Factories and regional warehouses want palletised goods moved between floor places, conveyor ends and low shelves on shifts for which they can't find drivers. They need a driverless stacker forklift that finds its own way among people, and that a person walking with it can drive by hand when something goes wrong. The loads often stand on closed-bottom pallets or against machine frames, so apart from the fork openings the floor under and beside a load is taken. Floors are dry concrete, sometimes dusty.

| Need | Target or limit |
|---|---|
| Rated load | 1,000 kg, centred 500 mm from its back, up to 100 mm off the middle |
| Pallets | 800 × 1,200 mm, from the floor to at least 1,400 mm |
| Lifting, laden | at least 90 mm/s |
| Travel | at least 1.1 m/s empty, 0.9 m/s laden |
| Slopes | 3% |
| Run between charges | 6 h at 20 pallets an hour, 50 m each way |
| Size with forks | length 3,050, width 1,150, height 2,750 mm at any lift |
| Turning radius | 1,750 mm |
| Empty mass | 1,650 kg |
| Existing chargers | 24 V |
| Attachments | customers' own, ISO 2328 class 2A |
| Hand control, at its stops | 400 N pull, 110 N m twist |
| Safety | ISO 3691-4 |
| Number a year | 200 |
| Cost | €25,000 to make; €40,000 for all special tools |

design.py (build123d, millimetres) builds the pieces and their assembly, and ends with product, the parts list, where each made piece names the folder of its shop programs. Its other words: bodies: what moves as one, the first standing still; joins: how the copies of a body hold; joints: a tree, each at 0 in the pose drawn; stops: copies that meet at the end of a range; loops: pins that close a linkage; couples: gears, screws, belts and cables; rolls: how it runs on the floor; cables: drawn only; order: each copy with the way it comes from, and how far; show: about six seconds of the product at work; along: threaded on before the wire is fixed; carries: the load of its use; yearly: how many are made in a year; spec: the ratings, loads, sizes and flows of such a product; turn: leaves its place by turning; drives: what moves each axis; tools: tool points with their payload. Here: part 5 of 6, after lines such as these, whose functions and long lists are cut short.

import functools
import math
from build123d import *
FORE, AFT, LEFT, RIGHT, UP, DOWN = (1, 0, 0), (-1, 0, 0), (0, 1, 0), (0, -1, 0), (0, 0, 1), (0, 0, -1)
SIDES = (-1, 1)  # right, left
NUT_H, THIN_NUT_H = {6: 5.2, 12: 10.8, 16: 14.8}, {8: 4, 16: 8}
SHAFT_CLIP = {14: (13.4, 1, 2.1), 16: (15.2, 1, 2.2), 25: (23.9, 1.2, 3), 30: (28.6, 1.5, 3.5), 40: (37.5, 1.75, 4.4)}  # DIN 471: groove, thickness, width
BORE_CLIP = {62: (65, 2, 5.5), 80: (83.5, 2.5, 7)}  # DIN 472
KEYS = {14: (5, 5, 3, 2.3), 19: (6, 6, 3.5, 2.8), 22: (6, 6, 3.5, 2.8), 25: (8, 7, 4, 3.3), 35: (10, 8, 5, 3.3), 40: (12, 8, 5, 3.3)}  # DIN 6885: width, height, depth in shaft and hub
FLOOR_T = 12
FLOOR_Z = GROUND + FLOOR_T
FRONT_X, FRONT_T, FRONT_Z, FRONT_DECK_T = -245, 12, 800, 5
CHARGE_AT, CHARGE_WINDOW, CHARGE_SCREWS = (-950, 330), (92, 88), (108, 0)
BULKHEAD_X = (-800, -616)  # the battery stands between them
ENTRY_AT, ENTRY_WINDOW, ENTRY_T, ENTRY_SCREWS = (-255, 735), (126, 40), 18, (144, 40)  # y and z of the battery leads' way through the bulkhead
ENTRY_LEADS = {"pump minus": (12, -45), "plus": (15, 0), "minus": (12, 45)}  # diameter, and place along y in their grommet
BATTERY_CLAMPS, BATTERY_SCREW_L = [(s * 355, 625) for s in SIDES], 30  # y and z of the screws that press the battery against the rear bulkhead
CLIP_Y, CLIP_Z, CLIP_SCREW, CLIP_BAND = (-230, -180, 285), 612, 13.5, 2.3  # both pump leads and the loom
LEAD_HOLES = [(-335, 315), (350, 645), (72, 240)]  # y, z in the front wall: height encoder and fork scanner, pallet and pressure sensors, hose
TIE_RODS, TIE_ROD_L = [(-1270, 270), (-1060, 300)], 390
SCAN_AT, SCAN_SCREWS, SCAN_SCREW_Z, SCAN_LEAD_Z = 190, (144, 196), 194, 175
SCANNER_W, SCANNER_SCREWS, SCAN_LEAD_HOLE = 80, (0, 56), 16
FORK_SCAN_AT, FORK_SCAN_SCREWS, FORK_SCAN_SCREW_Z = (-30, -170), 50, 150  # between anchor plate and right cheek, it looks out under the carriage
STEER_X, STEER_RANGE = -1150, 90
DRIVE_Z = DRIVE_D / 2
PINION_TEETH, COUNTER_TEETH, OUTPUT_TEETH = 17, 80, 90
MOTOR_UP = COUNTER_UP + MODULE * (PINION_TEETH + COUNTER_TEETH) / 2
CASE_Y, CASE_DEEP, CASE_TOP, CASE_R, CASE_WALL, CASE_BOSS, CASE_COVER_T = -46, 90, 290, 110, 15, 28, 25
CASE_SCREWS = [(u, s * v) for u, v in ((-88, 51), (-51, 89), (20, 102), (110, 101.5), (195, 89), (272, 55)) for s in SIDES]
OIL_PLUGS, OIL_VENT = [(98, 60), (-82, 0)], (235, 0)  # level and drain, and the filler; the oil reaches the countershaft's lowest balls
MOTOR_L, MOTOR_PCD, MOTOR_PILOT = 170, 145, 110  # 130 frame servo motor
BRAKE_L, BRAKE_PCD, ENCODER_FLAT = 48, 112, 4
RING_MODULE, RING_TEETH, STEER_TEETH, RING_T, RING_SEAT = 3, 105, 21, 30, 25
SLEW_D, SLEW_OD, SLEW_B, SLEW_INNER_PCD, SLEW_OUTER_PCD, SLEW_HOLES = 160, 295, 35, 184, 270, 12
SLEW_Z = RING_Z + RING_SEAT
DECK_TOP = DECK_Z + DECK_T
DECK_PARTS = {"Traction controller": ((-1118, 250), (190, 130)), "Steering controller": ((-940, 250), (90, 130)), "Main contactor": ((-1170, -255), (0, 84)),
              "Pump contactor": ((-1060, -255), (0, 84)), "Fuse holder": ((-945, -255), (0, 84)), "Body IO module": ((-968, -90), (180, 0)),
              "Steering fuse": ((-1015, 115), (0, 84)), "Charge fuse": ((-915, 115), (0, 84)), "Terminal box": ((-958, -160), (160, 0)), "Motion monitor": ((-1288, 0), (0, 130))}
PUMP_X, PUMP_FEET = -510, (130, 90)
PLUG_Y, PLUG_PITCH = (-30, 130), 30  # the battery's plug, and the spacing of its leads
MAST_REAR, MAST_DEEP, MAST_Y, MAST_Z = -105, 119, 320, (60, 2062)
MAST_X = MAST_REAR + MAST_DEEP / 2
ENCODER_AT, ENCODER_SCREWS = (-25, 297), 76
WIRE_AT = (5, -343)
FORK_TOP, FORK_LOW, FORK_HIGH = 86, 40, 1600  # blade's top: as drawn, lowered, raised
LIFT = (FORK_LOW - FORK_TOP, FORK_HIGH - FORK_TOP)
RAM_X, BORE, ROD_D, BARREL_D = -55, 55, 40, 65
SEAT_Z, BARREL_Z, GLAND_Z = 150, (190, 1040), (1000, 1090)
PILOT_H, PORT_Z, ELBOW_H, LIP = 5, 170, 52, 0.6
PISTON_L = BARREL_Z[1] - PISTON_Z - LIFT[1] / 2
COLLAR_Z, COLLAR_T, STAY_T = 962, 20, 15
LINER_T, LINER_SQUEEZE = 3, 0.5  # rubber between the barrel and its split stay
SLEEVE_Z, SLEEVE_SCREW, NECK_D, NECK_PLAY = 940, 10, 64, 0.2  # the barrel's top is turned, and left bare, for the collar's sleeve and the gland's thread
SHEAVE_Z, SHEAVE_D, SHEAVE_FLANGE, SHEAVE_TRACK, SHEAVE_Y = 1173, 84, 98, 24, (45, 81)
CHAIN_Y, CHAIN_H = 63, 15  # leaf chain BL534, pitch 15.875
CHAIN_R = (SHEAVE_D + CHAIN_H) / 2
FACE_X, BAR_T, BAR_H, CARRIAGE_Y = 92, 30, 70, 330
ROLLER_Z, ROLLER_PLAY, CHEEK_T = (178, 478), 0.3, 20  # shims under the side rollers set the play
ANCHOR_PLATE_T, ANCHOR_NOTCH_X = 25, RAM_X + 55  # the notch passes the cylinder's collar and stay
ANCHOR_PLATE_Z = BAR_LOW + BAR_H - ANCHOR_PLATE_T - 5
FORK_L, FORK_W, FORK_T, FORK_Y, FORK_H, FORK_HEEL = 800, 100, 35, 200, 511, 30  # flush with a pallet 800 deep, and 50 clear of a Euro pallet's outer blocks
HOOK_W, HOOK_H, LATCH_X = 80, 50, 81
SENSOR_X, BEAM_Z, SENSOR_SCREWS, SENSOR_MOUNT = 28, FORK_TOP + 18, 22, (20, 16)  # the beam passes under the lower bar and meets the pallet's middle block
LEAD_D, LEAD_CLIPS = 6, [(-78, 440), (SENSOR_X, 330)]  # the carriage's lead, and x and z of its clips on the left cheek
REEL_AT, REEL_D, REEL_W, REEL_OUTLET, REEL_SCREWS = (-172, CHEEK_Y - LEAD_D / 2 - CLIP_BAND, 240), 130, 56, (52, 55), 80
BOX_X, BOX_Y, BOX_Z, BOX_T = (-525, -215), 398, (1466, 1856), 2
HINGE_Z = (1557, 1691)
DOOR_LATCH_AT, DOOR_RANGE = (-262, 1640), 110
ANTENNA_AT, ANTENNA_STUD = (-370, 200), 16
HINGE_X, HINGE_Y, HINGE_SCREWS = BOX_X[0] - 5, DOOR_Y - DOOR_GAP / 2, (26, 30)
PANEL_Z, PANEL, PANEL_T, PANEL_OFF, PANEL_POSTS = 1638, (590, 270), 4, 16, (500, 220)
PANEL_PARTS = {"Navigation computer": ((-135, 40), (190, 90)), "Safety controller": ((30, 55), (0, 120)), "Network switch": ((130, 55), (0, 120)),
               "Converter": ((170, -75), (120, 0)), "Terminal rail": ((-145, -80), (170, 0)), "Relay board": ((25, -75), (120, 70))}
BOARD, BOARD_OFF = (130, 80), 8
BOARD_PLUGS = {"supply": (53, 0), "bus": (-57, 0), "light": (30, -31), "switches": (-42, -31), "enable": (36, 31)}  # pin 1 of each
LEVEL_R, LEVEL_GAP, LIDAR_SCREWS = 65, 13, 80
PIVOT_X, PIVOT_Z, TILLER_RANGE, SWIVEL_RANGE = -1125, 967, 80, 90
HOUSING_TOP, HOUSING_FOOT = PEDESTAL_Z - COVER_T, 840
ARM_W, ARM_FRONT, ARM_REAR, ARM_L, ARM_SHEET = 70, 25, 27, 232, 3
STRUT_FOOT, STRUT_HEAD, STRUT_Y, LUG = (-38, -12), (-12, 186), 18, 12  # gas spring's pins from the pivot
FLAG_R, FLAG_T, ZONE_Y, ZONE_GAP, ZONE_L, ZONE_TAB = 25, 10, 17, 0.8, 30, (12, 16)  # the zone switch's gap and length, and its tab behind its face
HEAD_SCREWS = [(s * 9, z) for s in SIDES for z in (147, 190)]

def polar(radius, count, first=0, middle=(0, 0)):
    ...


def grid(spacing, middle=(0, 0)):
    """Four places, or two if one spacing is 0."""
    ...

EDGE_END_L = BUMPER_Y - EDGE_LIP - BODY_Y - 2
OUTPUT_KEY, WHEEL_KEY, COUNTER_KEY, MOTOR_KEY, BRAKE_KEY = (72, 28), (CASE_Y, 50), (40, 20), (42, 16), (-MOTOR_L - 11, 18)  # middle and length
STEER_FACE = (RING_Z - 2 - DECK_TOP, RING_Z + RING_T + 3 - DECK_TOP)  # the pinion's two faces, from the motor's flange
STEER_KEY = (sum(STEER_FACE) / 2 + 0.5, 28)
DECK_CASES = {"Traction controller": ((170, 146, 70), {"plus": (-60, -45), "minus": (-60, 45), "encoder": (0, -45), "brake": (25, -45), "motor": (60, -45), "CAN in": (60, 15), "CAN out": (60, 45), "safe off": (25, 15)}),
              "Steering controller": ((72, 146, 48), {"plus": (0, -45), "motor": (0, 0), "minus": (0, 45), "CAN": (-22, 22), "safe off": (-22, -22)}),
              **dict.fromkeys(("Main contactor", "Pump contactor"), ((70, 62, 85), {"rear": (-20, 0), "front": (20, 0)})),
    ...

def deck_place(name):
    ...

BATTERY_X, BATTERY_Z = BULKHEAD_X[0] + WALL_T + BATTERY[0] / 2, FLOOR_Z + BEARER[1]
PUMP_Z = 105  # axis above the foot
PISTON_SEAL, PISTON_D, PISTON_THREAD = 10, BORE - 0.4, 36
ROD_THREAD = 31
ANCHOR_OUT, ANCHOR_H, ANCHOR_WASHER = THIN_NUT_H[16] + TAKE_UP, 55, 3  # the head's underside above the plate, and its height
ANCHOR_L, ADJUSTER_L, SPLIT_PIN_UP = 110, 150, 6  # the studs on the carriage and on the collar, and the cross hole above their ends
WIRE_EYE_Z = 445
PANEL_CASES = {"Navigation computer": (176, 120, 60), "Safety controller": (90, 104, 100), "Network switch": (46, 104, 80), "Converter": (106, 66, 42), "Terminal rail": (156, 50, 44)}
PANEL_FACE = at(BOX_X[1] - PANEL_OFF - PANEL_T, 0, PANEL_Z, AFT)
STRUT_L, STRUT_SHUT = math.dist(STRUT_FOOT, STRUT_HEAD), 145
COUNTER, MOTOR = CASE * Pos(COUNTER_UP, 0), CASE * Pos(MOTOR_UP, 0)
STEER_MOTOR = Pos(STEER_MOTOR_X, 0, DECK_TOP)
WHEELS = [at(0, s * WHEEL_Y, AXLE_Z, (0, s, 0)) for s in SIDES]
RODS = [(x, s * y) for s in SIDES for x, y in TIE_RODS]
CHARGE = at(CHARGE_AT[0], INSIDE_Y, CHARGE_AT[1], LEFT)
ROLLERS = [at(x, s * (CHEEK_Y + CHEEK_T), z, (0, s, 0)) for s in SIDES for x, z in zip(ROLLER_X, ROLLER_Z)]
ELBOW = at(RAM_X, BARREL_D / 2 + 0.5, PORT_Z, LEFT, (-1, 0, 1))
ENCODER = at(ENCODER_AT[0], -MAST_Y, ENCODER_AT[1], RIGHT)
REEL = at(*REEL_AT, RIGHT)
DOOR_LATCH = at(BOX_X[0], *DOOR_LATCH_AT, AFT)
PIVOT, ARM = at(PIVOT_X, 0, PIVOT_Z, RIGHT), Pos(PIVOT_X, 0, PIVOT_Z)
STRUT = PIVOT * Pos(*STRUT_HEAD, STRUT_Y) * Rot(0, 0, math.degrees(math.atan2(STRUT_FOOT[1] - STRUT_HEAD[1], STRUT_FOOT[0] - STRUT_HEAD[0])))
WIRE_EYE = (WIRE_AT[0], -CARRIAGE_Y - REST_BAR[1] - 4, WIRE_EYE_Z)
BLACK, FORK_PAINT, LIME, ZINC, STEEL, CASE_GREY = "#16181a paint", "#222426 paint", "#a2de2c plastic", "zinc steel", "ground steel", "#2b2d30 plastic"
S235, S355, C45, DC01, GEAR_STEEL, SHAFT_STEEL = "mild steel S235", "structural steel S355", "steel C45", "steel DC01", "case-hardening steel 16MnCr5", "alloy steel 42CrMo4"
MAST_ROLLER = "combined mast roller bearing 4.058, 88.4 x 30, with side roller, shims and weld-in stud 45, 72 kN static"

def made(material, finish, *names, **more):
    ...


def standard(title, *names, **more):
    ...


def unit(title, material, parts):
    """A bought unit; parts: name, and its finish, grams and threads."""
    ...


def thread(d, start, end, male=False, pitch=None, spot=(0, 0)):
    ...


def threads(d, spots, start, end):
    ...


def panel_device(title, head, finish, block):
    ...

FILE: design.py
def circlip(d, *names, bore=False):
    groove, thickness, _ = (BORE_CLIP if bore else SHAFT_CLIP)[d]
    title = f"{'bore circlip DIN 472' if bore else 'shaft circlip DIN 471'} {d} x {thickness}, groove {groove} x {thickness + (0.15 if bore else 0.1):g}"
    return standard(title, *names, material="spring steel", finish="blackened steel", flexible=True)


def key(d, length, name):
    return standard(f"parallel key DIN6885 A {KEYS[d][0]} x {KEYS[d][1]} x {length}, steel C45", name, material=C45, finish=STEEL)


def one(*names):
    return [f"{name}-1" for name in names]


def every(count, *names):
    return [f"{name}-{k + 1}" for name in names for k in range(count)]


def nth(k, *names):
    return [f"{name}-{k}" for name in names]


def joined(how, first, others):
    return [[first, other, how] for other in others]


def paired(how, count, first, second):
    return [[a, b, how] for a, b in zip(every(count, first), every(count, second))]


def put(copies, way=UP, travel=150):
    return {"put": copies, "from": list(way), "travel": travel}


def put_by(copies, *moves):
    return {"put": copies, "path": [list(move) for move in moves]}


def first(name):
    return {"put": [name]}


def group(name, *steps):
    return {"group": name, "steps": list(steps)}


def outward(*names, each=1, way=LEFT, travel=150):
    """The right copies from the right and the left ones from the left."""
    return [put([f"{name}-{k * each + j + 1}" for name in names for j in range(each)], (way[0], s * way[1], way[2]), travel) for k, s in enumerate(SIDES)]


def hinge_joint(name, on, moves, spot, axis, **more):
    return {"name": name, "type": "hinge", "on": on, "moves": moves, "at": list(spot), "axis": list(axis), **more}


def cable(d, finish, *corners, sweep=6):
    """Through its corners (x, y, z, and the body if that isn't the frame), each rounded over sweep diameters where there is room."""
    spots, through = [Vector(corner[:3]) for corner in corners], []
    for k, (spot, corner) in enumerate(zip(spots, corners)):
        legs = [spot - spots[k - 1]] * (k > 0) + [spots[min(k + 1, len(spots) - 1)] - spot] * (k < len(spots) - 1)
        cut = min(legs[0].length / (2 if k > 1 else 1.1), legs[1].length / (2 if k < len(spots) - 2 else 1.1), sweep * d) if len(legs) == 2 else 0
        for sign, leg in zip(SIDES, legs):
            point = spot + leg.normalized() * (sign * cut)
            if not through or (point - Vector(through[-1][1])).length > 1:
                through.append([corner[3] if len(corner) > 3 else "frame", list(point), list(leg.normalized())])
    return {"d": d, "finish": finish, "through": through}


def stud(name, socket_name, rise):
    """A terminal of a unit on the deck, and the corner above it."""
    (_, _, high), studs = DECK_CASES[name]
    x, y, z = deck_place(name).position + Vector(*studs[socket_name], high + 10)
    return [(x, y, z), (x, y, rise)]


def io(socket_name, rise=620):
    return stud("Body IO module", socket_name, rise)[::-1]


def terminal(gland, rise=620):
    return stud("Terminal box", gland, rise)[::-1]


def across_deck(name, socket_name, gland, x, rise):
    """From a controller to the terminal box, between the tiller's legs and the steering motor."""
    return cable(5, BLACK_LEAD, *stud(name, socket_name, rise), (x, 170, rise), (x, -70, rise), *terminal(gland, rise))


def coil_lead(name, *end):
    """Both ends of a contactor's coil, and its mirror contact."""
    x, y = DECK_PARTS[name][0]
    return cable(5, BLACK_LEAD, (x, y + 31, 575), (x, y + 62, 575), (-1035, -185, 600), *end)


def foot_lead(k, socket_name, *start):
    """From the mast's foot up to the left grommet, and under the battery to the deck."""
    y, z = LEAD_HOLES[1][0] - 4 + 8 * k, LEAD_HOLES[1][1]
    return cable(LEAD_D, GREY_LEAD, *start, (FRONT_X + 55, y, z), (-330, y, z), (-330, y - 24, DUCT_Z), *under_battery(y - 24, 660 + 10 * k)[1:], (-880, 180, 660 + 10 * k), (-880, -60, 660 + 10 * k), *io(socket_name, 660 + 10 * k), sweep=8)


def port(name, along, x):
    """A socket on the face of a unit in the control box, and the corner behind it."""
    spot = (PANEL_FACE * Pos(*PANEL_PARTS[name][0]) * Pos(*along, PANEL_CASES.get(name, (0, 0, BOARD_OFF + 8))[2])).position
    return [tuple(spot), (x, spot.Y, spot.Z)]


def plug(name, x):
    return port("Relay board", BOARD_PLUGS[name], x)


def link(d, one_end, other_end):
    return cable(d, BLACK_LEAD, *one_end, *other_end[::-1])


def local(place, *points):
    return [tuple((place * Pos(*point)).position) for point in points]


def door_lead(y, z, depth, end):
    """From a device on the door along its inside, and in a loop past the hinges."""
    x = BOX_X[0] + depth
    return cable(5, BLACK_LEAD, (x, y, z, "door"), (x + 25, y, z, "door"), (x + 25, 220, z, "door"), (BOX_X[0] + 100, 290, z - 60), *end[::-1])


def chain(side):
    rear, front, y, top = RAM_X - CHAIN_R, RAM_X + CHAIN_R, side * CHAIN_Y, SHEAVE_Z + CHAIN_R
    return cable(CHAIN_H, "blackened steel", (rear, y, COLLAR_Z + COLLAR_T + ANCHOR_OUT + ANCHOR_H), (rear, y, top, "ram"), (front, y, top, "ram"),
                 (front, y, ANCHOR_PLATE_Z + ANCHOR_PLATE_T + ANCHOR_OUT + ANCHOR_H, "carriage"))


def under_battery(y, top):
    """From the front bay along the floor, and up behind the rear bulkhead."""
    return [(PUMP_X - 78, y, DUCT_Z), (RISER_X, y, DUCT_Z), (RISER_X, y, top)]


def pump_lead(k, top):
    x, y, z = PUMP_STUDS[k]
    return [(x, y, z), (x, y, z + 70), (PUMP_X - 78, CLIP_Y[k], z + 70), *under_battery(CLIP_Y[k], top)]


def battery_lead(name, *behind):
    """From the plug in a free bend that lets it be drawn, and straight through its grommet to a corner behind it."""
    x, y, z = BATTERY_X + PLUG_PITCH * (1 - list(ENTRY_LEADS).index(name)), ENTRY_AT[0] + ENTRY_LEADS[name][1], ENTRY_AT[1]
    return [(x, PLUG_Y[0], z), *[(along, y, z) for along in (x, *behind)]]


def right_lead(k, socket_name, *start):
    """From the mast's foot to the right grommet, and under the battery to the deck."""
    y, z, rise = LEAD_HOLES[0][0] - 4 + 8 * k, LEAD_HOLES[0][1], 648 - 10 * k
    return cable(LEAD_D, BLACK_LEAD, *start, (FRONT_X + 55, y, z), (-330, y, z), (-330, y + 8, DUCT_Z), *under_battery(y + 8, rise)[1:], *io(socket_name, rise), sweep=8)


LOOM_Z, OVER_LOOM = 715, 761
DUCT_Z, RISER_X = FLOOR_Z + 10, BULKHEAD_X[0] - 6 - CLIP_BAND
PUMP_STUDS = [(PUMP_X + s * 20, -215, FLOOR_Z + PUMP_Z + 74) for s in SIDES[::-1]]
RED_LEAD, BLACK_LEAD, GREY_LEAD = "#b0231c rubber", "black rubber", "#55585c rubber"
(REAR_CLIP_X, REAR_CLIP_Z), LEAD_Y, SENSOR_LEAD_Z = LEAD_CLIPS[0], REEL_AT[1], BEAM_Z + 28

product = {
    "name": "Counterbalanced stacker AGV, 1 t",
    "yearly": 200,
    "pieces": {
        **made(S235, BLACK, "Floor plate", threads=threads(12, RODS, FLOOR_T, 0)),
        **made(S235, BLACK, "Right wall", "Left wall", "Front wall", "Bulkhead", "Skirt", "Right rail", "Left rail", "Rail cap", "Mudguard", "Battery bearer", "Deck ledge", "Carriage stop", "Front deck", "Cover bracket",
               "Scanner guard", "Scanner roof", "Scanner bracket", "Bumper plate", "Counterweight slab", "Backrest leg", "Backrest hoop", "Backrest rail", "Backrest bar", "Wire bracket", "Chain guard",
               "Roof doubler", "Lidar post", "Post foot", "Post cap", "Lidar plate", "Tiller leg", "Head plate", "Tiller foot", "Tiller cheek", "Tiller nose", "Strut lug", "Tiller arm", "Tiller arm back", "Tiller hub",
               "Zone flag", "Zone tab", "Swivel stop", "Hood tab", "Hood clamp", "Rib lug", "Sensor mount", "Fork scanner bracket", "Post gusset"),
        **made(S235, "#a2de2c paint", "Hood insert"),
        **made(S355, BLACK, "Wheel arm", "Cross member", "Drive deck", "Right upright", "Left upright", "Top tie", "Lower tie", "Mast bracket", "Mast back plate", "Cylinder seat", "Box rib", "Upper bar", "Lower bar",
               "Carriage post", "Carriage cheek", "Anchor plate", "Steering lug", "Steering stop", "Load wheel hub", "Drive wheel hub", "Swivel shaft", "Swivel lever", "Upright stop", "Low stop"),
        **made(S355, "#27303a paint", "Cylinder base", "Anchor collar", "Collar sleeve", "Cylinder stay", "Stay cap"),
        **made(S355, "#27303a paint", "Cylinder barrel", threads=[thread(NECK_D, BARREL_Z[1] - BARREL_Z[0], GLAND_Z[0] - BARREL_Z[0] - 3, True, 1.5)]),
        **made(C45, "#27303a paint", "Cylinder gland", threads=[thread(NECK_D, 0, BARREL_Z[1] - GLAND_Z[0] - 5, pitch=1.5)]),
        **made("cast iron", "cast iron", "Piston", threads=[thread(24, PISTON_L, PISTON_L - PISTON_THREAD)]),
        **made(C45, "chrome", "Piston rod", threads=[thread(24, -ROD_THREAD, -7, True)]),
        **made(C45, "#b9a25a paint", "Crosshead"),
        **made(C45, "blackened steel", "Chain wheel", "Stub axle", "Ring gear"),
        **made(SHAFT_STEEL, STEEL, "Output shaft"),
        **made(GEAR_STEEL, STEEL, "Output gear", "Counter gear", "Countershaft", "Motor pinion", "Steering pinion"),
        **made("cast iron", "#3a3d40 paint", "Gear case"),

        **made(S355, "#3a3d40 paint", "Gear case cover", threads=threads(18, [*OIL_PLUGS, OIL_VENT], CASE_COVER_T, 0)),
        **made(S355, "blackened steel", "Slewing spacer"),
        **made(C45, ZINC, "Tiller pin"),
        **made("galvanised steel DX51D", ZINC, "Panel plate", "Mast shim", "Lid stiffener", "Cover tongue"),
        **made(DC01, BLACK, "Box front", "Box roof", "Right box side", "Left box side", "Box door", "Door stop"),
        **made("aluminium 6061-T6", "aluminium", "Controller plate", "Swivel housing"),
        **made("ABS", LIME, "Hood", "Top cover", "Battery lid"),
        **made("ABS", "black plastic", "Hood peg"),
        **made("FR4", "#1c6b3c plastic", "Relay board"),

        **unit("brushless servo motor, frame 130, 24 V 1.5 kW, 5.7 N m at 2500 rpm, 17 N m peak, sealed 14 mm pinion shaft", "steel, copper, aluminium",
               {"Traction motor": (BLACK, 7200, *threads(6, polar(BRAKE_PCD / 2, 3), -MOTOR_L, 14 - MOTOR_L)), "Traction rotor": (STEEL, 3600)}),
        **unit("spring-applied brake 16 N m, 24 V, bore 19, 128 x 48.4", "steel, friction lining", {"Brake body": (ZINC, 3000, *threads(4, grid((0, 56)), BRAKE_L, BRAKE_L - 10)), "Brake disc": ("dark grey paint", 250)}),
        **unit("safety sine-cosine encoder kit, 1024 periods, 5 V, SIL 2 and PL d, bore 10 with a flat", "PC, aluminium", {"Encoder reader": (CASE_GREY, 35), "Encoder ring": ("aluminium", 15)}),
        **unit("servo motor 24 V 400 W, 1.3 N m, with safety multi-turn absolute encoder (PL d) and planetary gearbox 40:1, size 90", "steel, copper, aluminium", {"Steering motor": (BLACK, 5000), "Steering shaft": (STEEL, 900, thread(8, STEER_FACE[0] + 1, STEER_FACE[0] + 21))}),
        **unit("bolted crossed roller bearing 160 x 295 x 35, static 173 kN", "bearing steel 100Cr6",
               {"Slewing outer ring": (STEEL, 6546), "Slewing inner ring": (STEEL, 4854, *threads(10, polar(SLEW_INNER_PCD / 2, SLEW_HOLES, 15), SLEW_B, 0))}),
        **unit("taper roller bearing 30208, 40 x 80 x 19.75", "bearing steel 100Cr6", {"Taper cone": (STEEL, 281), "Taper cup": (STEEL, 139)}),
        **unit("ball bearing 6208-2RS, 40 x 80 x 18", "bearing steel 100Cr6", {"Wheel bearing inner": (STEEL, 130), "Wheel bearing outer": ("blackened steel", 240)}),
        **unit("double-row ball bearing 3206-2RS, 30 x 62 x 23.8", "bearing steel 100Cr6", {"Chain bearing inner": (STEEL, 100), "Chain bearing outer": (STEEL, 190)}),
        **unit(MAST_ROLLER, S355, {"Roller stud": (STEEL, 560)}),
        **unit(MAST_ROLLER, "bearing steel 100Cr6", {"Roller": (STEEL, 840), "Roller cap": (STEEL, 220)}),
        **standard("BEARING 6205", "Counter bearing inner", "Counter bearing outer"),
        **standard("BEARING 6005", "Swivel bearing inner", "Swivel bearing outer"),
        **unit("press-on tyre 210 x 85, bore 180, polyurethane 93 Shore A on a steel band", "polyurethane", {"Load tyre": ("#b9a472 plastic", 1700)}),
        **unit("press-on tyre 250 x 80, bore 210, polyurethane 93 Shore A on a steel band", "polyurethane", {"Drive tyre": ("#b9a472 plastic", 2300)}),
        **unit("oil seal 40 x 62 x 7, NBR", "rubber NBR", {"Output seal": ("black rubber", 18)}),
        **unit("dry-running composite bush 40 x 44 x 30", "steel, PTFE", {"Rod bush": ("dark grey paint", 58)}),
        **unit("press-in rod wiper 40 x 50 x 7, polyurethane", "TPU", {"Rod wiper": ("black rubber", 8)}),
        **standard("slit piston guide ring 55 x 52 x 15, bronze-filled", "Guide ring", material="PTFE", finish="#6b5138 plastic", grams=11, flexible=True),
        **unit("forged fork arm 100 x 35 x 800 with hooks, ISO 2328 class 2A, 750 kg at 500, tested to ISO 2330", SHAFT_STEEL,
               {"Fork": (FORK_PAINT, 30400), "Upper hook": (FORK_PAINT, 925, thread(16, HOOK_H, HOOK_H - 24, spot=(LATCH_X - FACE_X, 0))), "Lower hook": (FORK_PAINT, 370)}),
        **unit("hydraulic piston seal 55 x 45 x 7, polyurethane u-cup, 400 bar", "TPU", {"Piston seal": ("#2f62b8 plastic", 5)}),
        **unit("elbow fitting M18 x 1.5 with hose-burst valve and gauge port, 250 bar", "steel", {"Hose elbow": (ZINC, 240, thread(18, 0, -12, True), thread(10, ELBOW_H, ELBOW_H - 9, pitch=1))}),
        **unit("pressure sensor 250 bar, 24 V, 4 to 20 mA, M10 x 1", "stainless steel 304", {"Pressure sensor": (STEEL, 60, thread(10, 0, -8, True, 1))}),
        **unit("spring cable reel with slip rings, 2.5 m of four-core sensor lead", "PA6, steel", {"Cable reel": (BLACK, 750)}),
        **unit(f"leaf chain anchor M16 x {ANCHOR_L} for BL534, with pin, cross-drilled", "steel", {"Chain anchor": ("blackened steel", 355, thread(16, 0, -ANCHOR_L, True))}),
        **unit(f"leaf chain anchor M16 x {ADJUSTER_L} for BL534, with pin, cross-drilled", "steel", {"Chain adjuster": ("blackened steel", 410, thread(16, 0, -ADJUSTER_L, True))}),
        **unit("split pin ISO1234 4 x 32, zinc-plated steel", "mild steel", {"Anchor split pin": (ZINC, 3.5)}),  # its legs are bent apart once it is in, and drawn straight
        **unit(f"self-adhesive rubber strip {STAY_T} x {LINER_T}, 70 Shore A", "rubber NBR", {"Stay liner": ("black rubber", 12)}),
        **unit("fork latch: spring index pin 10, M16", "steel", {"Fork latch": (ZINC, 105, thread(16, 0, -22, True))}),
        **unit("hydraulic power unit 24 V 2.2 kW, 3.2 cm3, relief valve sealed at 130 bar, with check and proportional lowering valves, tank 5 l", "aluminium, steel, HDPE",
               {"Pump block": ("aluminium", 4500), "Pump motor": (BLACK, 8500), "Oil tank": ("#e4e1d2 plastic", 4600)}),
        **unit("traction battery 24 V 210 Ah, valve-regulated lead gel, in a tray with lifting eyes, with a 355 A fuse on its plus pole and a 320 A plug to EN 1175", "lead, PP, steel", {"Battery": ("#44484c paint", 198000)}),
        **unit("servo drive 24 V, 80 A, 240 A peak, CAN, pre-charge, two-channel safe torque off and safe brake output", "aluminium, PC", {"Traction controller": (CASE_GREY, 2300)}),
        **unit("servo drive 24 V, 20 A, 60 A peak, CAN, pre-charge, two-channel safe torque off", "aluminium, PC", {"Steering controller": (CASE_GREY, 700)}),
        **unit("DC contactor 24 V 350 A, 1000 A breaking, with mirror contact", "copper, PA6", {"Main contactor": (CASE_GREY, 870)}),
        **unit("DC contactor 24 V 250 A with mirror contact", "copper, PA6", {"Pump contactor": (CASE_GREY, 750)}),
        **unit("fuse holder with 250 A strip fuse and 10 A control fuse", "copper, PA6", {"Fuse holder": (CASE_GREY, 260)}),
        **unit("fuse holder with 40 A strip fuse", "copper, PA6", {"Steering fuse": (CASE_GREY, 220)}),
        **unit("fuse holder with 100 A strip fuse", "copper, PA6", {"Charge fuse": (CASE_GREY, 220)}),
        **unit("CANopen Safety input and output module 24 V, 15 M12 sockets, with valve output", "PA6", {"Body IO module": ("#d8b520 plastic", 520)}),
        **unit("safe speed, direction and position monitor for two encoders, 24 V 3 W, PL d, CANopen Safety", "PA6", {"Motion monitor": ("#d8b520 plastic", 300)}),
        **unit("split cable entry frame with a slit grommet that grips three leads", "PA6", {"Entry frame": (CASE_GREY, 75)}),
        **unit("split cable entry frame with a slit grommet that grips three leads", "rubber EPDM", {"Entry grommet": ("black rubber", 95)}),
        **unit("terminal box 24 V 16 A, 36 terminals, 12 glands", "PA6, copper", {"Terminal box": ("#9a9da0 plastic", 420)}),
        **unit("charging socket 24 V 80 A to EN 1175, finger-safe, two poles and two pilot contacts", "copper, PA6", {"Charging socket": (BLACK, 260, *threads(4, grid(CHARGE_SCREWS), 0, -8))}),
        **unit("safety laser scanner 24 V 6 W, IEC 61496 type 3, PL d, two OSSD outputs, 270 degrees, switched protective fields to 5 m", "aluminium, PC", {"Scanner": (BLACK, 800, *threads(4, grid(SCANNER_SCREWS), 0, -10))}),
        **unit("safety contact edge 24 V, 8.2 kilohm, slotted profile for bonding", "rubber EPDM", {"Safety edge": ("black rubber", 1300)}),
        **unit(f"slotted edge profile, {EDGE_END_L} long", "rubber EPDM", {"Edge end": ("black rubber", 45)}),
        **unit("draw-wire encoder 2 m, absolute, 24 V, CAN", "aluminium", {"Wire drum": ("#2f7fd0 paint", 380), "Height encoder": ("aluminium", 220)}),
        **unit("photoelectric distance sensor 24 V, 0.3 m", "PC", {"Pallet sensor": (BLACK, 70)}),
        **unit("time-of-flight obstacle sensor 24 V 2 W, field 70 x 50 degrees, 4 m", "aluminium, PC", {"Overhang sensor": (BLACK, 110)}),
        **unit("navigation lidar 24 V 10 W, 360 degrees, 30 m, Ethernet", "aluminium, PC",
               {"Lidar base": ("#1f7a5e paint", 480, *threads(5, polar(LIDAR_SCREWS / 2, 4, 45), 0, 10)), "Lidar neck": (BLACK, 120), "Lidar window": ("#a8141c plastic", 150), "Lidar cap": (BLACK, 40)}),
        **unit("stack light 24 V 5 W, 45 mm, three colours with buzzer", "PC",
               {"Stack light foot": ("#c9cbcc plastic", 130, thread(22, 0, -16, True, 1)), "Green lamp": ("#18c864 plastic", 45), "Amber lamp": ("#ff9a14 plastic", 45), "Red lamp": ("#ee2a20 plastic", 45),
                "Stack light nut": (CASE_GREY, 3, thread(22, 0, 6, pitch=1))}),
        **unit("touch screen 7 inch, 24 V 6 W, Ethernet", "PC-ABS, glass", {"Screen": ("#6d7074 plastic", 480), "Screen glass": ("#dfe6ec plastic", 60), "Screen clamp": (CASE_GREY, 40)}),
        **unit("fanless industrial computer 24 V 35 W with inertial sensor, CAN, RS-485 and Ethernet", "aluminium", {"Navigation computer": ("#55595e paint", 1900)}),
        **unit("safety controller 24 V, two channels, 16 inputs, 8 outputs, CANopen Safety", "PC", {"Safety controller": ("#d8b520 plastic", 520)}),
        **unit("Ethernet switch with wireless client, 5 ports, RP-SMA antenna socket, 24 V 6 W", "aluminium", {"Network switch": ("#55595e paint", 380)}),
        **unit("roof antenna 2.4 and 5 GHz, 54 x 15, IP67, stud M16 x 1, with coaxial lead and RP-SMA plug", "ASA, brass",
               {"Antenna": ("black plastic", 55, thread(ANTENNA_STUD, 0, -12, True, 1)), "Antenna nut": (ZINC, 9, thread(ANTENNA_STUD, 0, 5, pitch=1))}),
        **unit("isolated DC converter 24 V to 24 V, 150 W", "aluminium", {"Converter": ("aluminium", 450)}),
        **unit("terminal rail with 24 terminals and 4 fuses", "PA6, copper", {"Terminal rail": ("#9a9da0 plastic", 350)}),
        **panel_device("mushroom emergency stop 22 mm, head 40, two breaking contacts", "Box stop button", "#c41e24 plastic", "Box stop contacts"),
        **panel_device("mushroom emergency stop 22 mm, head 40, two breaking contacts, with plug", "Hood stop button", "#c41e24 plastic", "Hood stop contacts"),
        **panel_device("key switch 22 mm, 24 V 10 A, with plug", "Key switch", BLACK, "Key contacts"),
        **panel_device("push button 22 mm, red, 2 NC", "Halt button", "#c41e24 plastic", "Halt contacts"),
        **panel_device("push button 22 mm, green, 1 NO", "Start button", "#1f9d55 plastic", "Start contacts"),
        **panel_device("key selector switch 22 mm, two positions, three contacts", "Mode switch", "#8d9094 plastic", "Mode contacts"),
        **unit("tiller head 24 V, CAN, with throttles, belly switch, horn and lift buttons, and display", "PA6-GF30",
               {"Tiller head": ("#2a2b2e plastic", 1500, *[{"male": False, "d": 6, "pitch": 1, "from": [ARM_FRONT - ARM_SHEET, y, z - ARM_L], "to": [ARM_FRONT - 17, y, z - ARM_L]} for y, z in HEAD_SCREWS]),
                "Belly button": ("#8f2430 plastic", 50), "Horn button": ("#e0a818 plastic", 15), "Thumb throttle": ("#e0a818 plastic", 35), "Tiller display": ("#55606a plastic", 20), "Tiller buttons": ("#b9bcc0 plastic", 8)}),
        **unit("magnetic angle sensor kit 24 V, 4 to 20 mA, ring bore 25", "PA6, ferrite", {"Angle reader": (CASE_GREY, 12), "Angle ring": ("dark grey paint", 35)}),
        **unit("inductive proximity sensor M8 x 1, 24 V, flush, senses 1.5 mm, antivalent outputs, with two nuts", "stainless steel 304",
               {"Zone switch": (STEEL, 9, thread(8, 0, ZONE_L, True, 1)), "Zone switch nut": (STEEL, 3, thread(8, 0, THIN_NUT_H[8], pitch=1))}),
        **unit("gas spring with eyes 8/18, stroke 60, length 205, 350 N, oil-damped to 0.1 m/s at the end of its extension", "steel", {"Gas spring tube": (BLACK, 110), "Gas spring rod": ("chrome", 42)}),
        **unit("screw-on hinge 48 x 40", "zinc", {"Frame leaf": (BLACK, 25), "Door leaf": (BLACK, 25)}),
        **unit("flush quarter-turn latch 120 x 30 with lock, stem M22", "zinc", {"Door latch": ("#a9acb0 paint", 95, thread(22, 0, -16, True, 1)), "Door latch nut": (ZINC, 14, thread(22, 0, 6, pitch=1)), "Door latch cam": (ZINC, 40)}),
        **unit("flush pull 130 x 50, stem M22", "PA6", {"Cover handle": (BLACK, 32, thread(22, 0, -16, True, 1)), "Cover handle nut": (CASE_GREY, 3, thread(22, 0, 6, pitch=1))}),
        **unit("elbow conduit gland M32 x 1.5", "PA6", {"Loom gland": (BLACK, 22, thread(32, 0, -12, True, 1.5)), "Loom gland nut": (BLACK, 5, thread(32, 0, 6, pitch=1.5))}),
        **unit("rubber grommet for a 35 mm hole, 35 x 28, 5 mm panel", "rubber EPDM", {"Loom grommet": ("black rubber", 7)}),
        **unit("rubber grommet for a 34 mm hole, 34 x 27, 12 mm panel", "rubber EPDM", {"Wall grommet": ("black rubber", 11)}),
        **unit("rubber grommet for a 16 mm hole, 16 x 10, 8 mm panel", "rubber EPDM", {"Skirt grommet": ("black rubber", 2)}),
        **unit("rubber grommet for a 16 mm hole, 16 x 10, 5 mm panel", "rubber EPDM", {"Bracket grommet": ("black rubber", 2)}),
        **unit("rubber grommet for a 14 mm hole, 14 x 8, 12 mm panel", "rubber EPDM", {"Floor grommet": ("black rubber", 2)}),
        **unit("rubber-lined steel cable clip 12 mm, for an M5 screw", "steel", {"Cable clip": (ZINC, 7)}),
        **unit("rubber-lined steel cable clip 6 mm, for an M5 screw", "steel", {"Lead clip": (ZINC, 5)}),
        **unit("rubber grommet for an 18 mm hole, 18 x 12, 4 mm panel", "rubber EPDM", {"Peg grommet": ("black rubber", 2)}),
        **unit("slit rubber grommet for a 50 mm hole and three leads, 16 mm panel", "rubber EPDM", {"Roof grommet": ("black rubber", 50)}),
        **unit("blind rubber grommet for a 9 mm hole, 3 mm panel", "rubber EPDM", {"Post plug": ("black rubber", 1)}),
        **unit("self-adhesive sealing profile 10 x 8, closed-cell EPDM sponge", "foam", {"Door seal": ("black rubber", 35)}),
        **unit("breather plug M18x1.5, steel", S235, {"Vent plug": (ZINC, 45, thread(18, 0, -12, True))}),
        **unit("screw plug DIN908 M18x1.5, steel, hexagon socket 8", S235, {"Oil plug": (ZINC, 32, thread(18, 0, -12, True))}),
        **unit("sintered bronze breather M5", "brass C360", {"Breather": ("brass", 2, thread(5, 0, -5, True))}),
        **unit("rubber grommet for a 22 mm hole, 22 x 17, 3 mm panel", "rubber EPDM", {"Post grommet": ("black rubber", 3)}),
        **unit("flanged composite bush 16 x 18 x 17, flange 24", "steel, PTFE", {"Tiller bush": ("dark grey paint", 8)}),
        **unit("shoulder screw 8 x 12, M6, ISO 7379, 12.9", "steel", {"Strut screw": ("blackened steel", 12, thread(6, -2.6, -11, True))}),
        **unit("brass board spacer M3 x 8, with a 6 mm stud", "brass C360", {"Board standoff": ("brass", 2, thread(3, 0, -6, True), thread(3, BOARD_OFF, 1.5))}),
        **standard("flat sealing ring DIN 7603 18 x 22 x 1.5, copper, for M18", "Plug ring", material="copper", finish="copper"),
        **standard("shim ring 63 x 80 x 1, steel, DIN 988", "Taper shim", material="steel", finish=STEEL),
        **standard("shim ring 16 x 22 x 1, steel, DIN 988", "Pin shim", material="steel", finish=STEEL),
        **standard("large washer M12, 50 x 4", "Axle washer", material="steel", finish=ZINC),
        **standard("clamping washer DIN 6340 M16, 45 x 6", "Wheel washer", material="steel", finish=ZINC),
        **standard("thick washer DIN 7349 M6, 17 x 3", "Box washer", material="steel", finish=ZINC),
        **standard("large washer M8, 30 x 3", "Pinion washer", material="steel", finish=ZINC),
        **standard("ISO7380 M5x10", "Lid screw", finish=ZINC), **standard("ISO7380 M5x8", "Guard screw", finish=ZINC), **standard("ISO7380 M6x12", "Tiller head screw", finish=ZINC),
        **circlip(40, "Axle circlip"), **circlip(30, "Crosshead circlip"), **circlip(25, "Swivel circlip"), **circlip(16, "Pin circlip"), **circlip(14, "Pinion circlip"),
        **circlip(80, "Hub circlip", bore=True), **circlip(62, "Chain wheel circlip", bore=True),
        **key(40, OUTPUT_KEY[1], "Output key"), **key(35, WHEEL_KEY[1], "Wheel key"), **key(25, COUNTER_KEY[1], "Counter key"), **key(22, STEER_KEY[1], "Steering key"),
        **key(19, BRAKE_KEY[1], "Brake key"), **key(14, MOTOR_KEY[1], "Motor key"),
        **{name: {"bought": title} for title, *names in [
            ("ISO4762 M3x6", "Board screw", "Overhang sensor screw"), ("ISO4762 M3x20", "Reader screw"), ("ISO4762 M5x25", "Entry screw"), ("ISO4762 M4x10", "Encoder screw", "Unit screw"), ("ISO10642 M6x40", "Mount screw"),
            ("ISO4762 M4x30", "Pallet sensor screw"), ("ISO4762 M5x8", "Clip screw", "Lead clip screw"), ("ISO4762 M5x12", "Lidar screw"), ("ISO4762 M5x30", "Drum screw"), ("ISO4762 M6x16", "Switchgear screw", "Box screw", "Reel screw", "Bracket screw"),
            ("ISO4762 M6x40", "Case screw"), ("ISO4762 M6x60", "Brake screw"), ("ISO4762 M8x20", "Motor screw", "Pinion screw", "Pump screw"),
            ("ISO4762 M8x25", "Steering motor screw", "Housing screw"), ("ISO4762 M10x25", "Head plate screw"), ("ISO4762 M10x45", "Ring screw"), ("ISO4762 M10x50", "Slewing screw", "Crosshead screw"),
            ("ISO4762 M12x30", "Hanger screw"), ("ISO4762 M12x40", "Deck screw"), ("ISO7380 M4x12", "Scanner screw"), ("ISO7380 M5x10", "Panel screw"),
            ("ISO7380 M5x16", "Hood screw"), ("ISO4026 M6x8", "Barrel set screw"), ("ISO4017 M10x16", "Bumper bolt"), ("ISO4017 M10x20", "Backrest bolt"),
            ("ISO4017 M16x35", "Wheel bolt"), ("ISO4017 M12x25", "Axle bolt"), (f"ISO4017 M12x{BATTERY_SCREW_L}", "Battery screw"), (f"ROD M12x{TIE_ROD_L}", "Tie rod"), ("ISO7089 M12", "Tie rod washer"), ("ISO4032 M12", "Tie rod nut", "Battery lock nut"),
            ("ISO2338 6x28", "Case dowel"), ("ISO2338 10x30", "Pad dowel"), ("ISO4017 M10x30", "Lug bolt"), ("ISO10642 M4x16", "Socket screw"), ("ISO10511 M4", "Frame leaf nut", "Door leaf nut"), (f"STANDOFF M5x{PANEL_OFF}", "Panel standoff")] for name in names},
        **{name: {"bought": title, "finish": "blackened steel"} for title, *names in [
            ("ISO4762 M4x8", "Wire bracket screw"), ("ISO7380 M6x35", "Levelling screw"), ("ISO4032 M6", "Levelling nut"), ("ISO4762 M8x16", "Post screw"), ("ISO4762 M10x12", "Top stop"), ("ISO4762 M10x30", "Stay screw"), ("ISO7380 M4x12", "Frame leaf screw", "Door leaf screw"),
            ("ISO7380 M5x10", "Cover screw"), ("ISO4762 M6x30", "Stay cap screw", "Controller screw"), ("ISO4017 M12x35", "Mast head bolt"), ("ISO4017 M16x60", "Mast foot bolt"), ("ISO4032 M16", "Anchor nut", "Anchor lock nut"),
            ("ISO4035 M16", "Anchor top nut"), ("ISO7089 M16", "Anchor washer")] for name in names},
    },
    "bodies": {
        "frame": one("Floor plate"),
        "steer": one("Gear case", "Gear case cover", "Taper shim", "Output seal", "Traction motor", "Brake body", "Encoder reader", "Ring gear", "Slewing outer ring", "Steering lug", "Vent plug") + every(len(CASE_SCREWS), "Case screw")
        + every(2, "Oil plug", "Case dowel", "Pad dowel", "Lug bolt", "Taper cup", "Counter bearing outer", "Encoder screw") + every(3, "Plug ring", "Brake screw") + every(4, "Motor screw", "Hanger screw") + every(SLEW_HOLES, "Ring screw"),
        "drive wheel": one("Output shaft", "Output gear", "Output key", "Wheel key", "Drive wheel hub", "Drive tyre", "Wheel washer", "Wheel bolt") + every(2, "Taper cone"),
        "countershaft": one("Countershaft", "Counter gear", "Counter key") + every(2, "Counter bearing inner"),
        "rotor": one("Traction rotor", "Motor pinion", "Motor key", "Pinion circlip", "Brake key", "Brake disc", "Encoder ring"),
        "steering pinion": one("Steering shaft", "Steering pinion", "Steering key", "Pinion washer", "Pinion screw"),
        **{f"{side} wheel": nth(k, "Load wheel hub", "Load tyre", "Hub circlip") + nth(2 * k - 1, "Wheel bearing outer") + nth(2 * k, "Wheel bearing outer") for k, side in ((1, "right"), (2, "left"))},
        "ram": one("Piston", "Piston seal", "Guide ring", "Piston rod", "Crosshead", "Chain guard", "Crosshead screw") + every(2, "Chain bearing inner", "Crosshead circlip"),
        **{f"{side} chain wheel": nth(k, "Chain wheel", "Chain bearing outer", "Chain wheel circlip") for k, side in ((1, "right"), (2, "left"))},
        "carriage": one("Upper bar", "Lower bar", "Anchor plate", "Backrest hoop", "Backrest rail", "Wire bracket", "Pallet sensor", "Sensor mount", "Mount screw")
        + every(2, "Carriage post", "Carriage cheek", "Fork", "Upper hook", "Lower hook", "Fork latch", "Backrest leg", "Wire bracket screw", "Pallet sensor screw", "Lead clip", "Lead clip screw")
        + every(4, "Roller stud", "Roller cap", "Backrest bar", "Backrest bolt") + every(2, "Chain anchor")
        + [copy for k in (3, 4) for copy in nth(k, "Anchor top nut", "Anchor washer", "Anchor nut", "Anchor lock nut", "Anchor split pin")],
        **{f"roller {k}": nth(k, "Roller") for k in (1, 2, 3, 4)},
        "tiller base": one("Swivel shaft", "Angle ring", "Swivel lever", "Tiller foot", "Tiller nose", "Strut lug", "Strut screw", "Tiller pin", "Upright stop", "Low stop", "Zone switch", "Zone tab")
        + every(2, "Swivel bearing inner", "Swivel circlip", "Tiller cheek", "Pin shim", "Pin circlip", "Zone switch nut"),
        "tiller": one("Tiller arm", "Tiller arm back", "Tiller hub", "Zone flag", "Tiller head", "Belly button", "Horn button", "Tiller display") + nth(2, "Strut lug", "Strut screw")
        + every(2, "Tiller bush", "Thumb throttle", "Tiller buttons") + every(4, "Tiller head screw"),
        "door": one("Box door", "Door latch", "Door latch nut", "Screen", "Screen glass", "Screen clamp", "Halt button", "Halt contacts", "Start button", "Start contacts", "Mode switch", "Mode contacts")
        + every(2, "Door leaf") + every(4, "Door leaf screw", "Door leaf nut"),
        "latch cam": one("Door latch cam"),
        "strut tube": one("Gas spring tube"),
        "strut rod": one("Gas spring rod"),
    },
    # All welds are MAG fillets, but TIG on the control box and the tiller. Screws in tapped holes, and the piston and gland threads, get medium thread-locker.
    # The gear case's cover and the motor's flange are closed with liquid sealant, and 1.1 l of gear oil stand up to the level plug, so that both large gears dip; neither is drawn
    "joins": [
        *joined("weld", "Floor plate-1", one("Right wall", "Left wall", "Front wall", "Skirt") + every(2, "Bulkhead", "Battery bearer")),
        *[join for k, side in ((1, "Right"), (2, "Left")) for join in [
            *joined("weld", f"{side} wall-1", one("Front wall", "Skirt", f"{side} rail", "Front deck") + every(2, "Bulkhead") + nth(k, "Deck ledge")),
            *joined("weld", f"Wheel arm-{k}", one("Front wall", "Cross member", f"{side} rail") + nth(k, "Mudguard")),
            [f"{side} rail-1", f"Rail cap-{k}", "weld"], [f"Box rib-{3 * k}", f"Rib lug-{k}", "weld"],
            *joined("weld", f"{side} upright-1", one("Top tie", "Lower tie") + nth(k, "Mast bracket", "Carriage stop") + [f"Box rib-{3 * k - j}" for j in range(3)]),
            *joined("weld", f"{side} box side-1", one("Box front", "Box roof")),
            *joined("weld", f"Carriage post-{k}", one("Upper bar", "Lower bar")), *joined("weld", f"Carriage cheek-{k}", one("Upper bar", "Lower bar") + nth(2 * k - 1, "Roller stud") + nth(2 * k, "Roller stud")),
            *joined("weld", f"Backrest leg-{k}", one("Backrest hoop", "Backrest rail")),
            *joined("press", f"Load wheel hub-{k}", nth(k, "Load tyre") + nth(2 * k - 1, "Wheel bearing outer") + nth(2 * k, "Wheel bearing outer")),
            *joined("weld", f"Tiller cheek-{k}", one("Upright stop", "Low stop"))]],
        *joined("weld", "Bulkhead-1", every(2, "Cover bracket")), *joined("weld", "Skirt-1", every(2, "Scanner guard", "Hood tab")), *paired("weld", 2, "Scanner guard", "Scanner roof"),
        *joined("glue", "Bumper plate-1", one("Safety edge") + every(2, "Edge end")), *joined("rests", "Battery-1", every(2, "Battery bearer")),
        *joined("press", "Pump block-1", one("Pump motor", "Oil tank")),  # the power unit comes with its motor bolted and its tank strapped on these spigots
        *paired("press", 2, "Wheel arm", "Stub axle"),
        *joined("press", "Gear case-1", one("Output seal", "Taper cup") + every(2, "Case dowel", "Pad dowel")),
        *joined("press", "Output shaft-1", one("Output gear", "Drive wheel hub") + every(2, "Taper cone")), *joined("press", "Countershaft-1", every(2, "Counter bearing inner")), ["Drive wheel hub-1", "Drive tyre-1", "press"],
        ["Traction rotor-1", "Encoder ring-1", "glue"], ["Swivel shaft-1", "Angle ring-1", "glue"],  # the magnet rings are bonded with retaining compound
        *joined("weld", "Drive deck-1", every(2, "Tiller leg", "Steering stop")),
        *joined("glue", "Hood-1", every(2, "Hood peg")), ["Top cover-1", "Cover tongue-1", "glue"], ["Battery lid-1", "Lid stiffener-1", "glue"], ["Box roof-1", "Door seal-1", "glue"],
        *joined("weld", "Mast back plate-1", every(2, "Mast bracket")), ["Lower tie-1", "Cylinder seat-1", "weld"],
        ["Cylinder barrel-1", "Cylinder base-1", "weld"], ["Collar sleeve-1", "Anchor collar-1", "weld"], *paired("press", 2, "Chain wheel", "Chain bearing outer"),
        *joined("press", "Cylinder gland-1", one("Rod bush", "Rod wiper")), ["Piston-1", "Piston seal-1", "press"],  # the U-cup is sprung into its groove
        *joined("rests", "Upper bar-1", every(2, "Upper hook")),
        ["Lower bar-1", "Anchor plate-1", "weld"], *paired("weld", 2, "Fork", "Upper hook"), *paired("weld", 2, "Fork", "Lower hook"),
        *joined("weld", "Backrest hoop-1", one("Backrest rail") + every(4, "Backrest bar")), *joined("weld", "Backrest rail-1", every(4, "Backrest bar")),
        *joined("weld", "Box roof-1", one("Box front", "Roof doubler") + every(2, "Door stop")), *joined("press", "Box front-1", every(4, "Panel standoff")), *joined("weld", "Lidar post-1", one("Post foot", "Post cap") + every(4, "Post gusset")),
        *joined("weld", "Post foot-1", every(4, "Post gusset")), ["Cylinder barrel-1", "Stay liner-1", "glue"],
        *joined("press", "Swivel housing-1", every(2, "Swivel bearing outer")), *joined("press", "Swivel shaft-1", every(2, "Swivel bearing inner")), *joined("weld", "Head plate-1", every(2, "Swivel stop")),
        *joined("weld", "Tiller foot-1", one("Swivel shaft", "Strut lug", "Tiller nose", "Zone tab") + every(2, "Tiller cheek")),
        *joined("weld", "Tiller arm-1", one("Tiller hub", "Tiller arm back")), *joined("press", "Tiller hub-1", every(2, "Tiller bush")),
        ["Tiller arm back-1", "Strut lug-2", "weld"], ["Tiller hub-1", "Zone flag-1", "weld"],
    ],
    "joints": [
        hinge_joint("steering", "frame", "steer", (STEER_X, 0, SLEW_Z), UP, range=[-STEER_RANGE, STEER_RANGE]),
        hinge_joint("traction", "steer", "drive wheel", (STEER_X, 0, DRIVE_Z), LEFT),
        hinge_joint("countershaft", "steer", "countershaft", COUNTER.position, LEFT),
        hinge_joint("traction rotor", "steer", "rotor", MOTOR.position, LEFT),
        hinge_joint("steering pinion", "frame", "steering pinion", STEER_MOTOR.position, UP),
        *[hinge_joint(f"{side} wheel", "frame", f"{side} wheel", wheel.position, LEFT) for side, wheel in zip(("right", "left"), WHEELS)],
        {"name": "lift", "type": "slide", "on": "frame", "moves": "carriage", "at": [MAST_X, 0, ROLLER_Z[0]], "axis": list(UP), "range": list(LIFT)},
        {"name": "ram", "type": "slide", "on": "frame", "moves": "ram", "at": [RAM_X, 0, GLAND_Z[1]], "axis": list(UP), "range": [end / 2 for end in LIFT]},
        *[hinge_joint(f"{side} chain wheel", "ram", f"{side} chain wheel", (RAM_X, s * CHAIN_Y, SHEAVE_Z), LEFT) for side, s in zip(("right", "left"), SIDES)],
        *[hinge_joint(f"roller {k + 1}", "carriage", f"roller {k + 1}", place.position, LEFT) for k, place in enumerate(ROLLERS)],
        hinge_joint("tiller swivel", "frame", "tiller base", (STEER_X, 0, HOUSING_TOP), UP, range=[-SWIVEL_RANGE, SWIVEL_RANGE]),
        hinge_joint("tiller", "tiller base", "tiller", PIVOT.position, RIGHT, range=[0, TILLER_RANGE], holds_by="hand"),
        hinge_joint("door", "frame", "door", (HINGE_X, HINGE_Y, HINGE_Z[0]), DOWN, range=[0, DOOR_RANGE], after={"door latch": 90}),
        hinge_joint("door latch", "door", "latch cam", DOOR_LATCH.position, AFT, range=[0, 90], holds_by=["Door latch cam-1", "Door latch-1"]),
        hinge_joint("strut swing", "tiller", "strut tube", STRUT.position, RIGHT),
        {"name": "strut stroke", "type": "slide", "on": "strut tube", "moves": "strut rod", "at": list(STRUT.position), "axis": list(STRUT.x_axis.direction), "range": [STRUT_SHUT - STRUT_L, 0]},
    ],
    "stops": [
        {"joint": "ram", "at": LIFT[0] / 2, "between": ["Piston-1", "Cylinder base-1"]}, {"joint": "ram", "at": LIFT[1] / 2, "between": ["Piston-1", "Cylinder gland-1"]},
        {"joint": "lift", "at": LIFT[0], "between": ["Roller-1", "Carriage stop-1"]}, {"joint": "lift", "at": LIFT[1], "between": ["Roller-2", "Top stop-1"]},
        # The chains are set at their anchors so that the ram ends its stroke just before the rollers reach the top stops, which only keep the carriage in the mast; both are drawn touching
        {"joint": "door", "at": 0, "between": ["Box door-1", "Door stop-2"]}, {"joint": "door", "at": DOOR_RANGE, "between": ["Door leaf-1", "Box roof-1"]},
        {"joint": "tiller", "at": 0, "between": ["Tiller arm-1", "Upright stop-1"]}, {"joint": "tiller", "at": TILLER_RANGE, "between": ["Tiller arm-1", "Low stop-1"]},
        {"joint": "tiller swivel", "at": SWIVEL_RANGE, "between": ["Swivel lever-1", "Swivel stop-1"]}, {"joint": "tiller swivel", "at": -SWIVEL_RANGE, "between": ["Swivel lever-1", "Swivel stop-2"]},
    ],
    "loops": [{"between": ["strut rod", "tiller base"], "at": list((PIVOT * Pos(*STRUT_FOOT, STRUT_Y)).position), "axis": list(LEFT)}],
    "couples": [
        {"follows": "countershaft", "drive": "traction", "ratio": -OUTPUT_TEETH / PINION_TEETH, "between": ["Countershaft-1", "Output gear-1"]},
        {"follows": "traction rotor", "drive": "countershaft", "ratio": -COUNTER_TEETH / PINION_TEETH, "between": ["Motor pinion-1", "Counter gear-1"]},
        {"follows": "steering pinion", "drive": "steering", "ratio": -RING_TEETH / STEER_TEETH, "between": ["Steering pinion-1", "Ring gear-1"]},
        {"follows": "ram", "drive": "lift", "ratio": 0.5, "cable": True},  # it is the ram that drives, and the leaf chains turn both chain wheels
        *[{"follows": f"roller {k}", "drive": "lift", "between": [f"Roller-{k}", f"{'Right' if k < 3 else 'Left'} upright-1"], "friction": True} for k in (1, 2, 3, 4)],
    ],
    "rolls": {"along": list(FORE), "wheels": [["traction", "Drive tyre-1"], ["right wheel", "Load tyre-1"], ["left wheel", "Load tyre-2"]], "driven_by": "traction"},
    # It travels with the blades' tops at 250, where the fork scanner sees under forks and pallet, and enters a pallet at 86, where it sees between the blades and the lower bar, but the right shank hides the right half of the path from the tips on.
    # The truck counts as empty only while the pressure sensor and the pallet sensor both say so.
    # The rated load asks 93 bar to hold and 101 to lift, with 8.5% lost in rollers, chains and seals; a test load of 110% asks 110. Lifting is refused above 115 bar, or about 86 for a pallet taken from its 800 mm side (833 kg), and the relief valve opens at 130.
    "drives": [
        {"joint": "traction", "by": ["Traction motor-1", "Traction rotor-1"], "rated": 135, "peak": 400, "speed": 600, "brake": True},
        {"joint": "steering", "by": ["Steering motor-1", "Steering shaft-1"], "rated": 230, "peak": 500, "speed": 60},
        {"joint": "lift", "by": ["Cylinder barrel-1", "Piston rod-1"], "rated": 12400, "peak": 14000, "speed": 110, "brake": True},  # at 115 and 130 bar, less friction; its brake is the power unit's check valve
    ],
    "tools": [{"on": "Fork-1", "at": [FACE_X + FORK_T + 500, 0, FORK_TOP], "payload_kg": 1000}],
    "carries": [{"on": every(2, "Fork"), "newtons": 9810}],
    # Traction rail: battery 24 V 210 Ah, 355 A fuse on its pole, 320 A plug, 250 A fuse and 350 A main contactor, by 70 mm2; 35 mm2 to the traction controller (80 A, 240 A peak) and, through the pump contactor, to the pump
    #   motor (150 A); through a 40 A fuse, 6 mm2 to the steering controller (20 A, 60 A peak). Both poles are insulated from the frame.
    # Charging: the socket (80 A) reaches the main fuse's load side by 16 mm2, a 100 A fuse and 35 mm2. The charger's plug bridges the pilot contacts, which holds the main contactor open.
    # Control rail: 24 V, 10 A fuse, terminal box, key switch; from there to the IO module, the motion monitor, both drives' logic and pre-charge inputs, and up the loom to the terminal rail and the isolated
    #   converter (24 V 6 A), which feeds computer, safety controller, network switch, relay board and screen, and through two fused terminals of the rail the lidar and the overhang sensor.
    #   Screen and lidar have a second lead, to the network switch; the overhang sensor's signal goes on from the rail to the computer.
    # Traction motor and its brake (24 V 1.3 A): traction controller, by two leads down the steering axis. Steering motor and its encoder: steering controller, one hybrid lead.
    # Motion monitor: the traction motor's safety encoder (5 V) by a third lead down that axis, passed on to the traction controller; the steering encoder's safe channel by a lead of its own;
    #   supply and CANopen Safety from the terminal box, and so through the loom to the safety controller.
    # Body IO module, one socket each: supply, CANopen Safety bus, pump contactor, lowering valve, pressure sensor, height encoder, pallet sensor (through the reel), the two tail scanners and the fork
    #   scanner (each with supply, both OSSD outputs and field selection), safety edge, charger pilot, tiller head, tiller angle and zone switch (both outputs).
    # CAN runs from the computer through the loom and the terminal box to both controllers. The wireless client reaches the roof antenna by a coaxial lead.
    # Safety controller, wired straight: both box stops, halt and mode; through the loom and the terminal box the hood stop, the main contactor's coil and mirror contact, and both channels of each
    #   drive's safe torque off. A trip takes the torque off, lets the brake close and opens the contactor; each of the two ways stops the truck alone, and a welded contact bars the next start.
    # Relay board, on the computer's RS-485: stack light and buzzer, start, halt and mode signals, and the two relays that pass the computer's enable on to the safety controller. There are no fans.
    # Leads that have no clip of their own are tied to those that have, or to the frame, every 200 mm; the ties and the leads' plugs aren't drawn
    "cables": [
        *map(chain, SIDES),  # leaf chains BL534, drawn as round strands
        cable(0.8, "steel", *local(ENCODER, (WIRE_AT[0] - ENCODER_AT[0], 80, -WIRE_AT[1] - MAST_Y)), (WIRE_AT[0], WIRE_EYE[1] - 0.5, WIRE_EYE_Z, "carriage")),  # draw wire
        cable(16, BLACK_LEAD, *local(ELBOW, (36, 0, 40)), (RAM_X - 70, *LEAD_HOLES[2]), (FRONT_X - 65, *LEAD_HOLES[2]), (PUMP_X + 130, 0, FLOOR_Z + PUMP_Z), (PUMP_X + 77, 0, FLOOR_Z + PUMP_Z)),  # hose DN 8
        cable(15, RED_LEAD, *battery_lead("plus"), *stud("Fuse holder", "front", ENTRY_AT[1])[::-1], sweep=4.5),
        cable(15, RED_LEAD, *stud("Fuse holder", "rear", 740), *stud("Main contactor", "front", 740)[::-1]),
        cable(12, RED_LEAD, *stud("Main contactor", "rear", 680), *stud("Pump contactor", "rear", 680)[::-1]),
        cable(12, RED_LEAD, *stud("Main contactor", "rear", 700), (-1245, -150, 700), (-1245, 130, 700), *stud("Traction controller", "plus", 700)[::-1]),
        cable(12, RED_LEAD, *pump_lead(1, 690), *stud("Pump contactor", "front", 690)[::-1], sweep=3.4),
        cable(12, BLACK_LEAD, *battery_lead("minus", -862), (-850, 240, OVER_LOOM), *stud("Traction controller", "minus", OVER_LOOM)[::-1], sweep=3.4),
        cable(12, BLACK_LEAD, *pump_lead(0, DUCT_Z + 80), *[(RISER_X, CLIP_Y[0], CLIP_Z + z) for z in (-12, 28)], *battery_lead("pump minus", -884)[::-1], sweep=5.4),
        cable(6, RED_LEAD, *stud("Traction controller", "plus", 640), (-1090, 190, 640), *stud("Steering fuse", "rear", 640)[::-1]),
        cable(6, RED_LEAD, *stud("Steering fuse", "front", 620), *stud("Steering controller", "plus", 620)[::-1]),
        cable(6, BLACK_LEAD, *stud("Traction controller", "minus", 660), *stud("Steering controller", "minus", 660)[::-1]),
        cable(9, RED_LEAD, *local(CHARGE, (-14, -36, -28), (-14, -110, -28)), (-840, 325, 440), (-840, 325, 640), *stud("Charge fuse", "rear", 640)[::-1]),
        cable(12, RED_LEAD, *stud("Charge fuse", "front", 738), (-885, -215, 738), *stud("Fuse holder", "rear", 738)[::-1]),
        cable(9, BLACK_LEAD, *local(CHARGE, (14, -36, -28), (14, -90, -28)), (-852, 345, 420), (-852, 345, 680), *stud("Traction controller", "minus", 680)[::-1]),
        cable(5, BLACK_LEAD, *local(CHARGE, (28, -36, -28), (28, -70, -28)), (-828, 354, 400), (-828, 354, 625), (-860, -60, 625), *io("charger", 625)),  # pilot contacts
        cable(18, "#d9731a rubber", *stud("Traction controller", "motor", 720), (STEER_X, 0, 720), (STEER_X, 0, DRIVE_Z + MOTOR_UP + 80, "steer")),
        *[cable(6, BLACK_LEAD, *start, (STEER_X + x, 26, 670), (STEER_X + x, 26, 406, "steer"), (STEER_X + x, y, 406, "steer"), (STEER_X + x, y, z, "steer"))
          for start, x, y, z in ((stud("Motion monitor", "wheel encoder", 670), -8, MOTOR_L + CASE_Y + BRAKE_L + 12, DRIVE_Z + MOTOR_UP + 21),
                                 ([*stud("Traction controller", "brake", 670), (-1085, 180, 670), (-1085, 100, 670)], 30, MOTOR_L + CASE_Y + 32, DRIVE_Z + MOTOR_UP + 57))],
        cable(6, BLACK_LEAD, *stud("Motion monitor", "encoder out", 655), (-1215, 182, 655), (-1150, 182, 655), *stud("Traction controller", "encoder", 655)[::-1]),

        cable(6, BLACK_LEAD, *local(STEER_MOTOR, (-28, 0, 230), (-75, 0, 230)), (-1110, -50, 680), *stud("Motion monitor", "steering encoder", 650)[::-1]),
        cable(5, BLACK_LEAD, *stud("Motion monitor", "bus", 614), (-1210, -125, 614), (-1080, -125, 614), *terminal("monitor", 668)),
        cable(10, "#d9731a rubber", *stud("Steering controller", "motor", DECK_TOP + 185), *local(STEER_MOTOR, (0, 130, 185), (0, 48, 185))),
        cable(5, BLACK_LEAD, *stud("Traction controller", "CAN out", 630), *stud("Steering controller", "CAN", 630)[::-1]),
        across_deck("Traction controller", "CAN in", "drives", -1030, 650), across_deck("Traction controller", "minus", "0 V", -1040, 640),
        across_deck("Traction controller", "safe off", "traction off", -1050, 632), across_deck("Steering controller", "safe off", "steering off", -1024, 610),
        cable(5, RED_LEAD, *stud("Fuse holder", "control", 610), *terminal("feed", 610)),
        link(6, terminal("module supply", 600)[::-1], io("supply", 600)[::-1]), link(5, terminal("module bus", 606)[::-1], io("bus", 606)[::-1]),
        coil_lead("Main contactor", *terminal("main contactor", 600)), coil_lead("Pump contactor", *io("pump contactor", 600)),
        cable(5, BLACK_LEAD, (PUMP_X - 25, 0, FLOOR_Z + PUMP_Z + 125), (PUMP_X - 25, 0, 360), (PUMP_X - 78, -130, 360), *under_battery(-130, 700), *io("valve", 700)),
        right_lead(0, "height", *local(ENCODER, (0, 32, 66), (0, 110, 72)), (-150, -405, 430)),
        right_lead(1, "fork scanner", (FORK_SCAN_AT[0] - SCANNER_W / 2, FORK_SCAN_AT[1], SCAN_LEAD_Z), (FRONT_X + 55, FORK_SCAN_AT[1], SCAN_LEAD_Z)),
        cable(LEAD_D, BLACK_LEAD, *local(REEL, (*REEL_OUTLET, 0)), *[(*spot, "carriage") for spot in (
            (REAR_CLIP_X, LEAD_Y, REAR_CLIP_Z - 30), (REAR_CLIP_X, LEAD_Y, REAR_CLIP_Z + 70), (SENSOR_X, LEAD_Y, REAR_CLIP_Z + 70), (SENSOR_X, LEAD_Y, SENSOR_LEAD_Z), (SENSOR_X, SENSOR_MOUNT[0] / 2 + 20, SENSOR_LEAD_Z))],
            sweep=3.2),  # the reel keeps the pallet sensor's lead taut over the whole lift
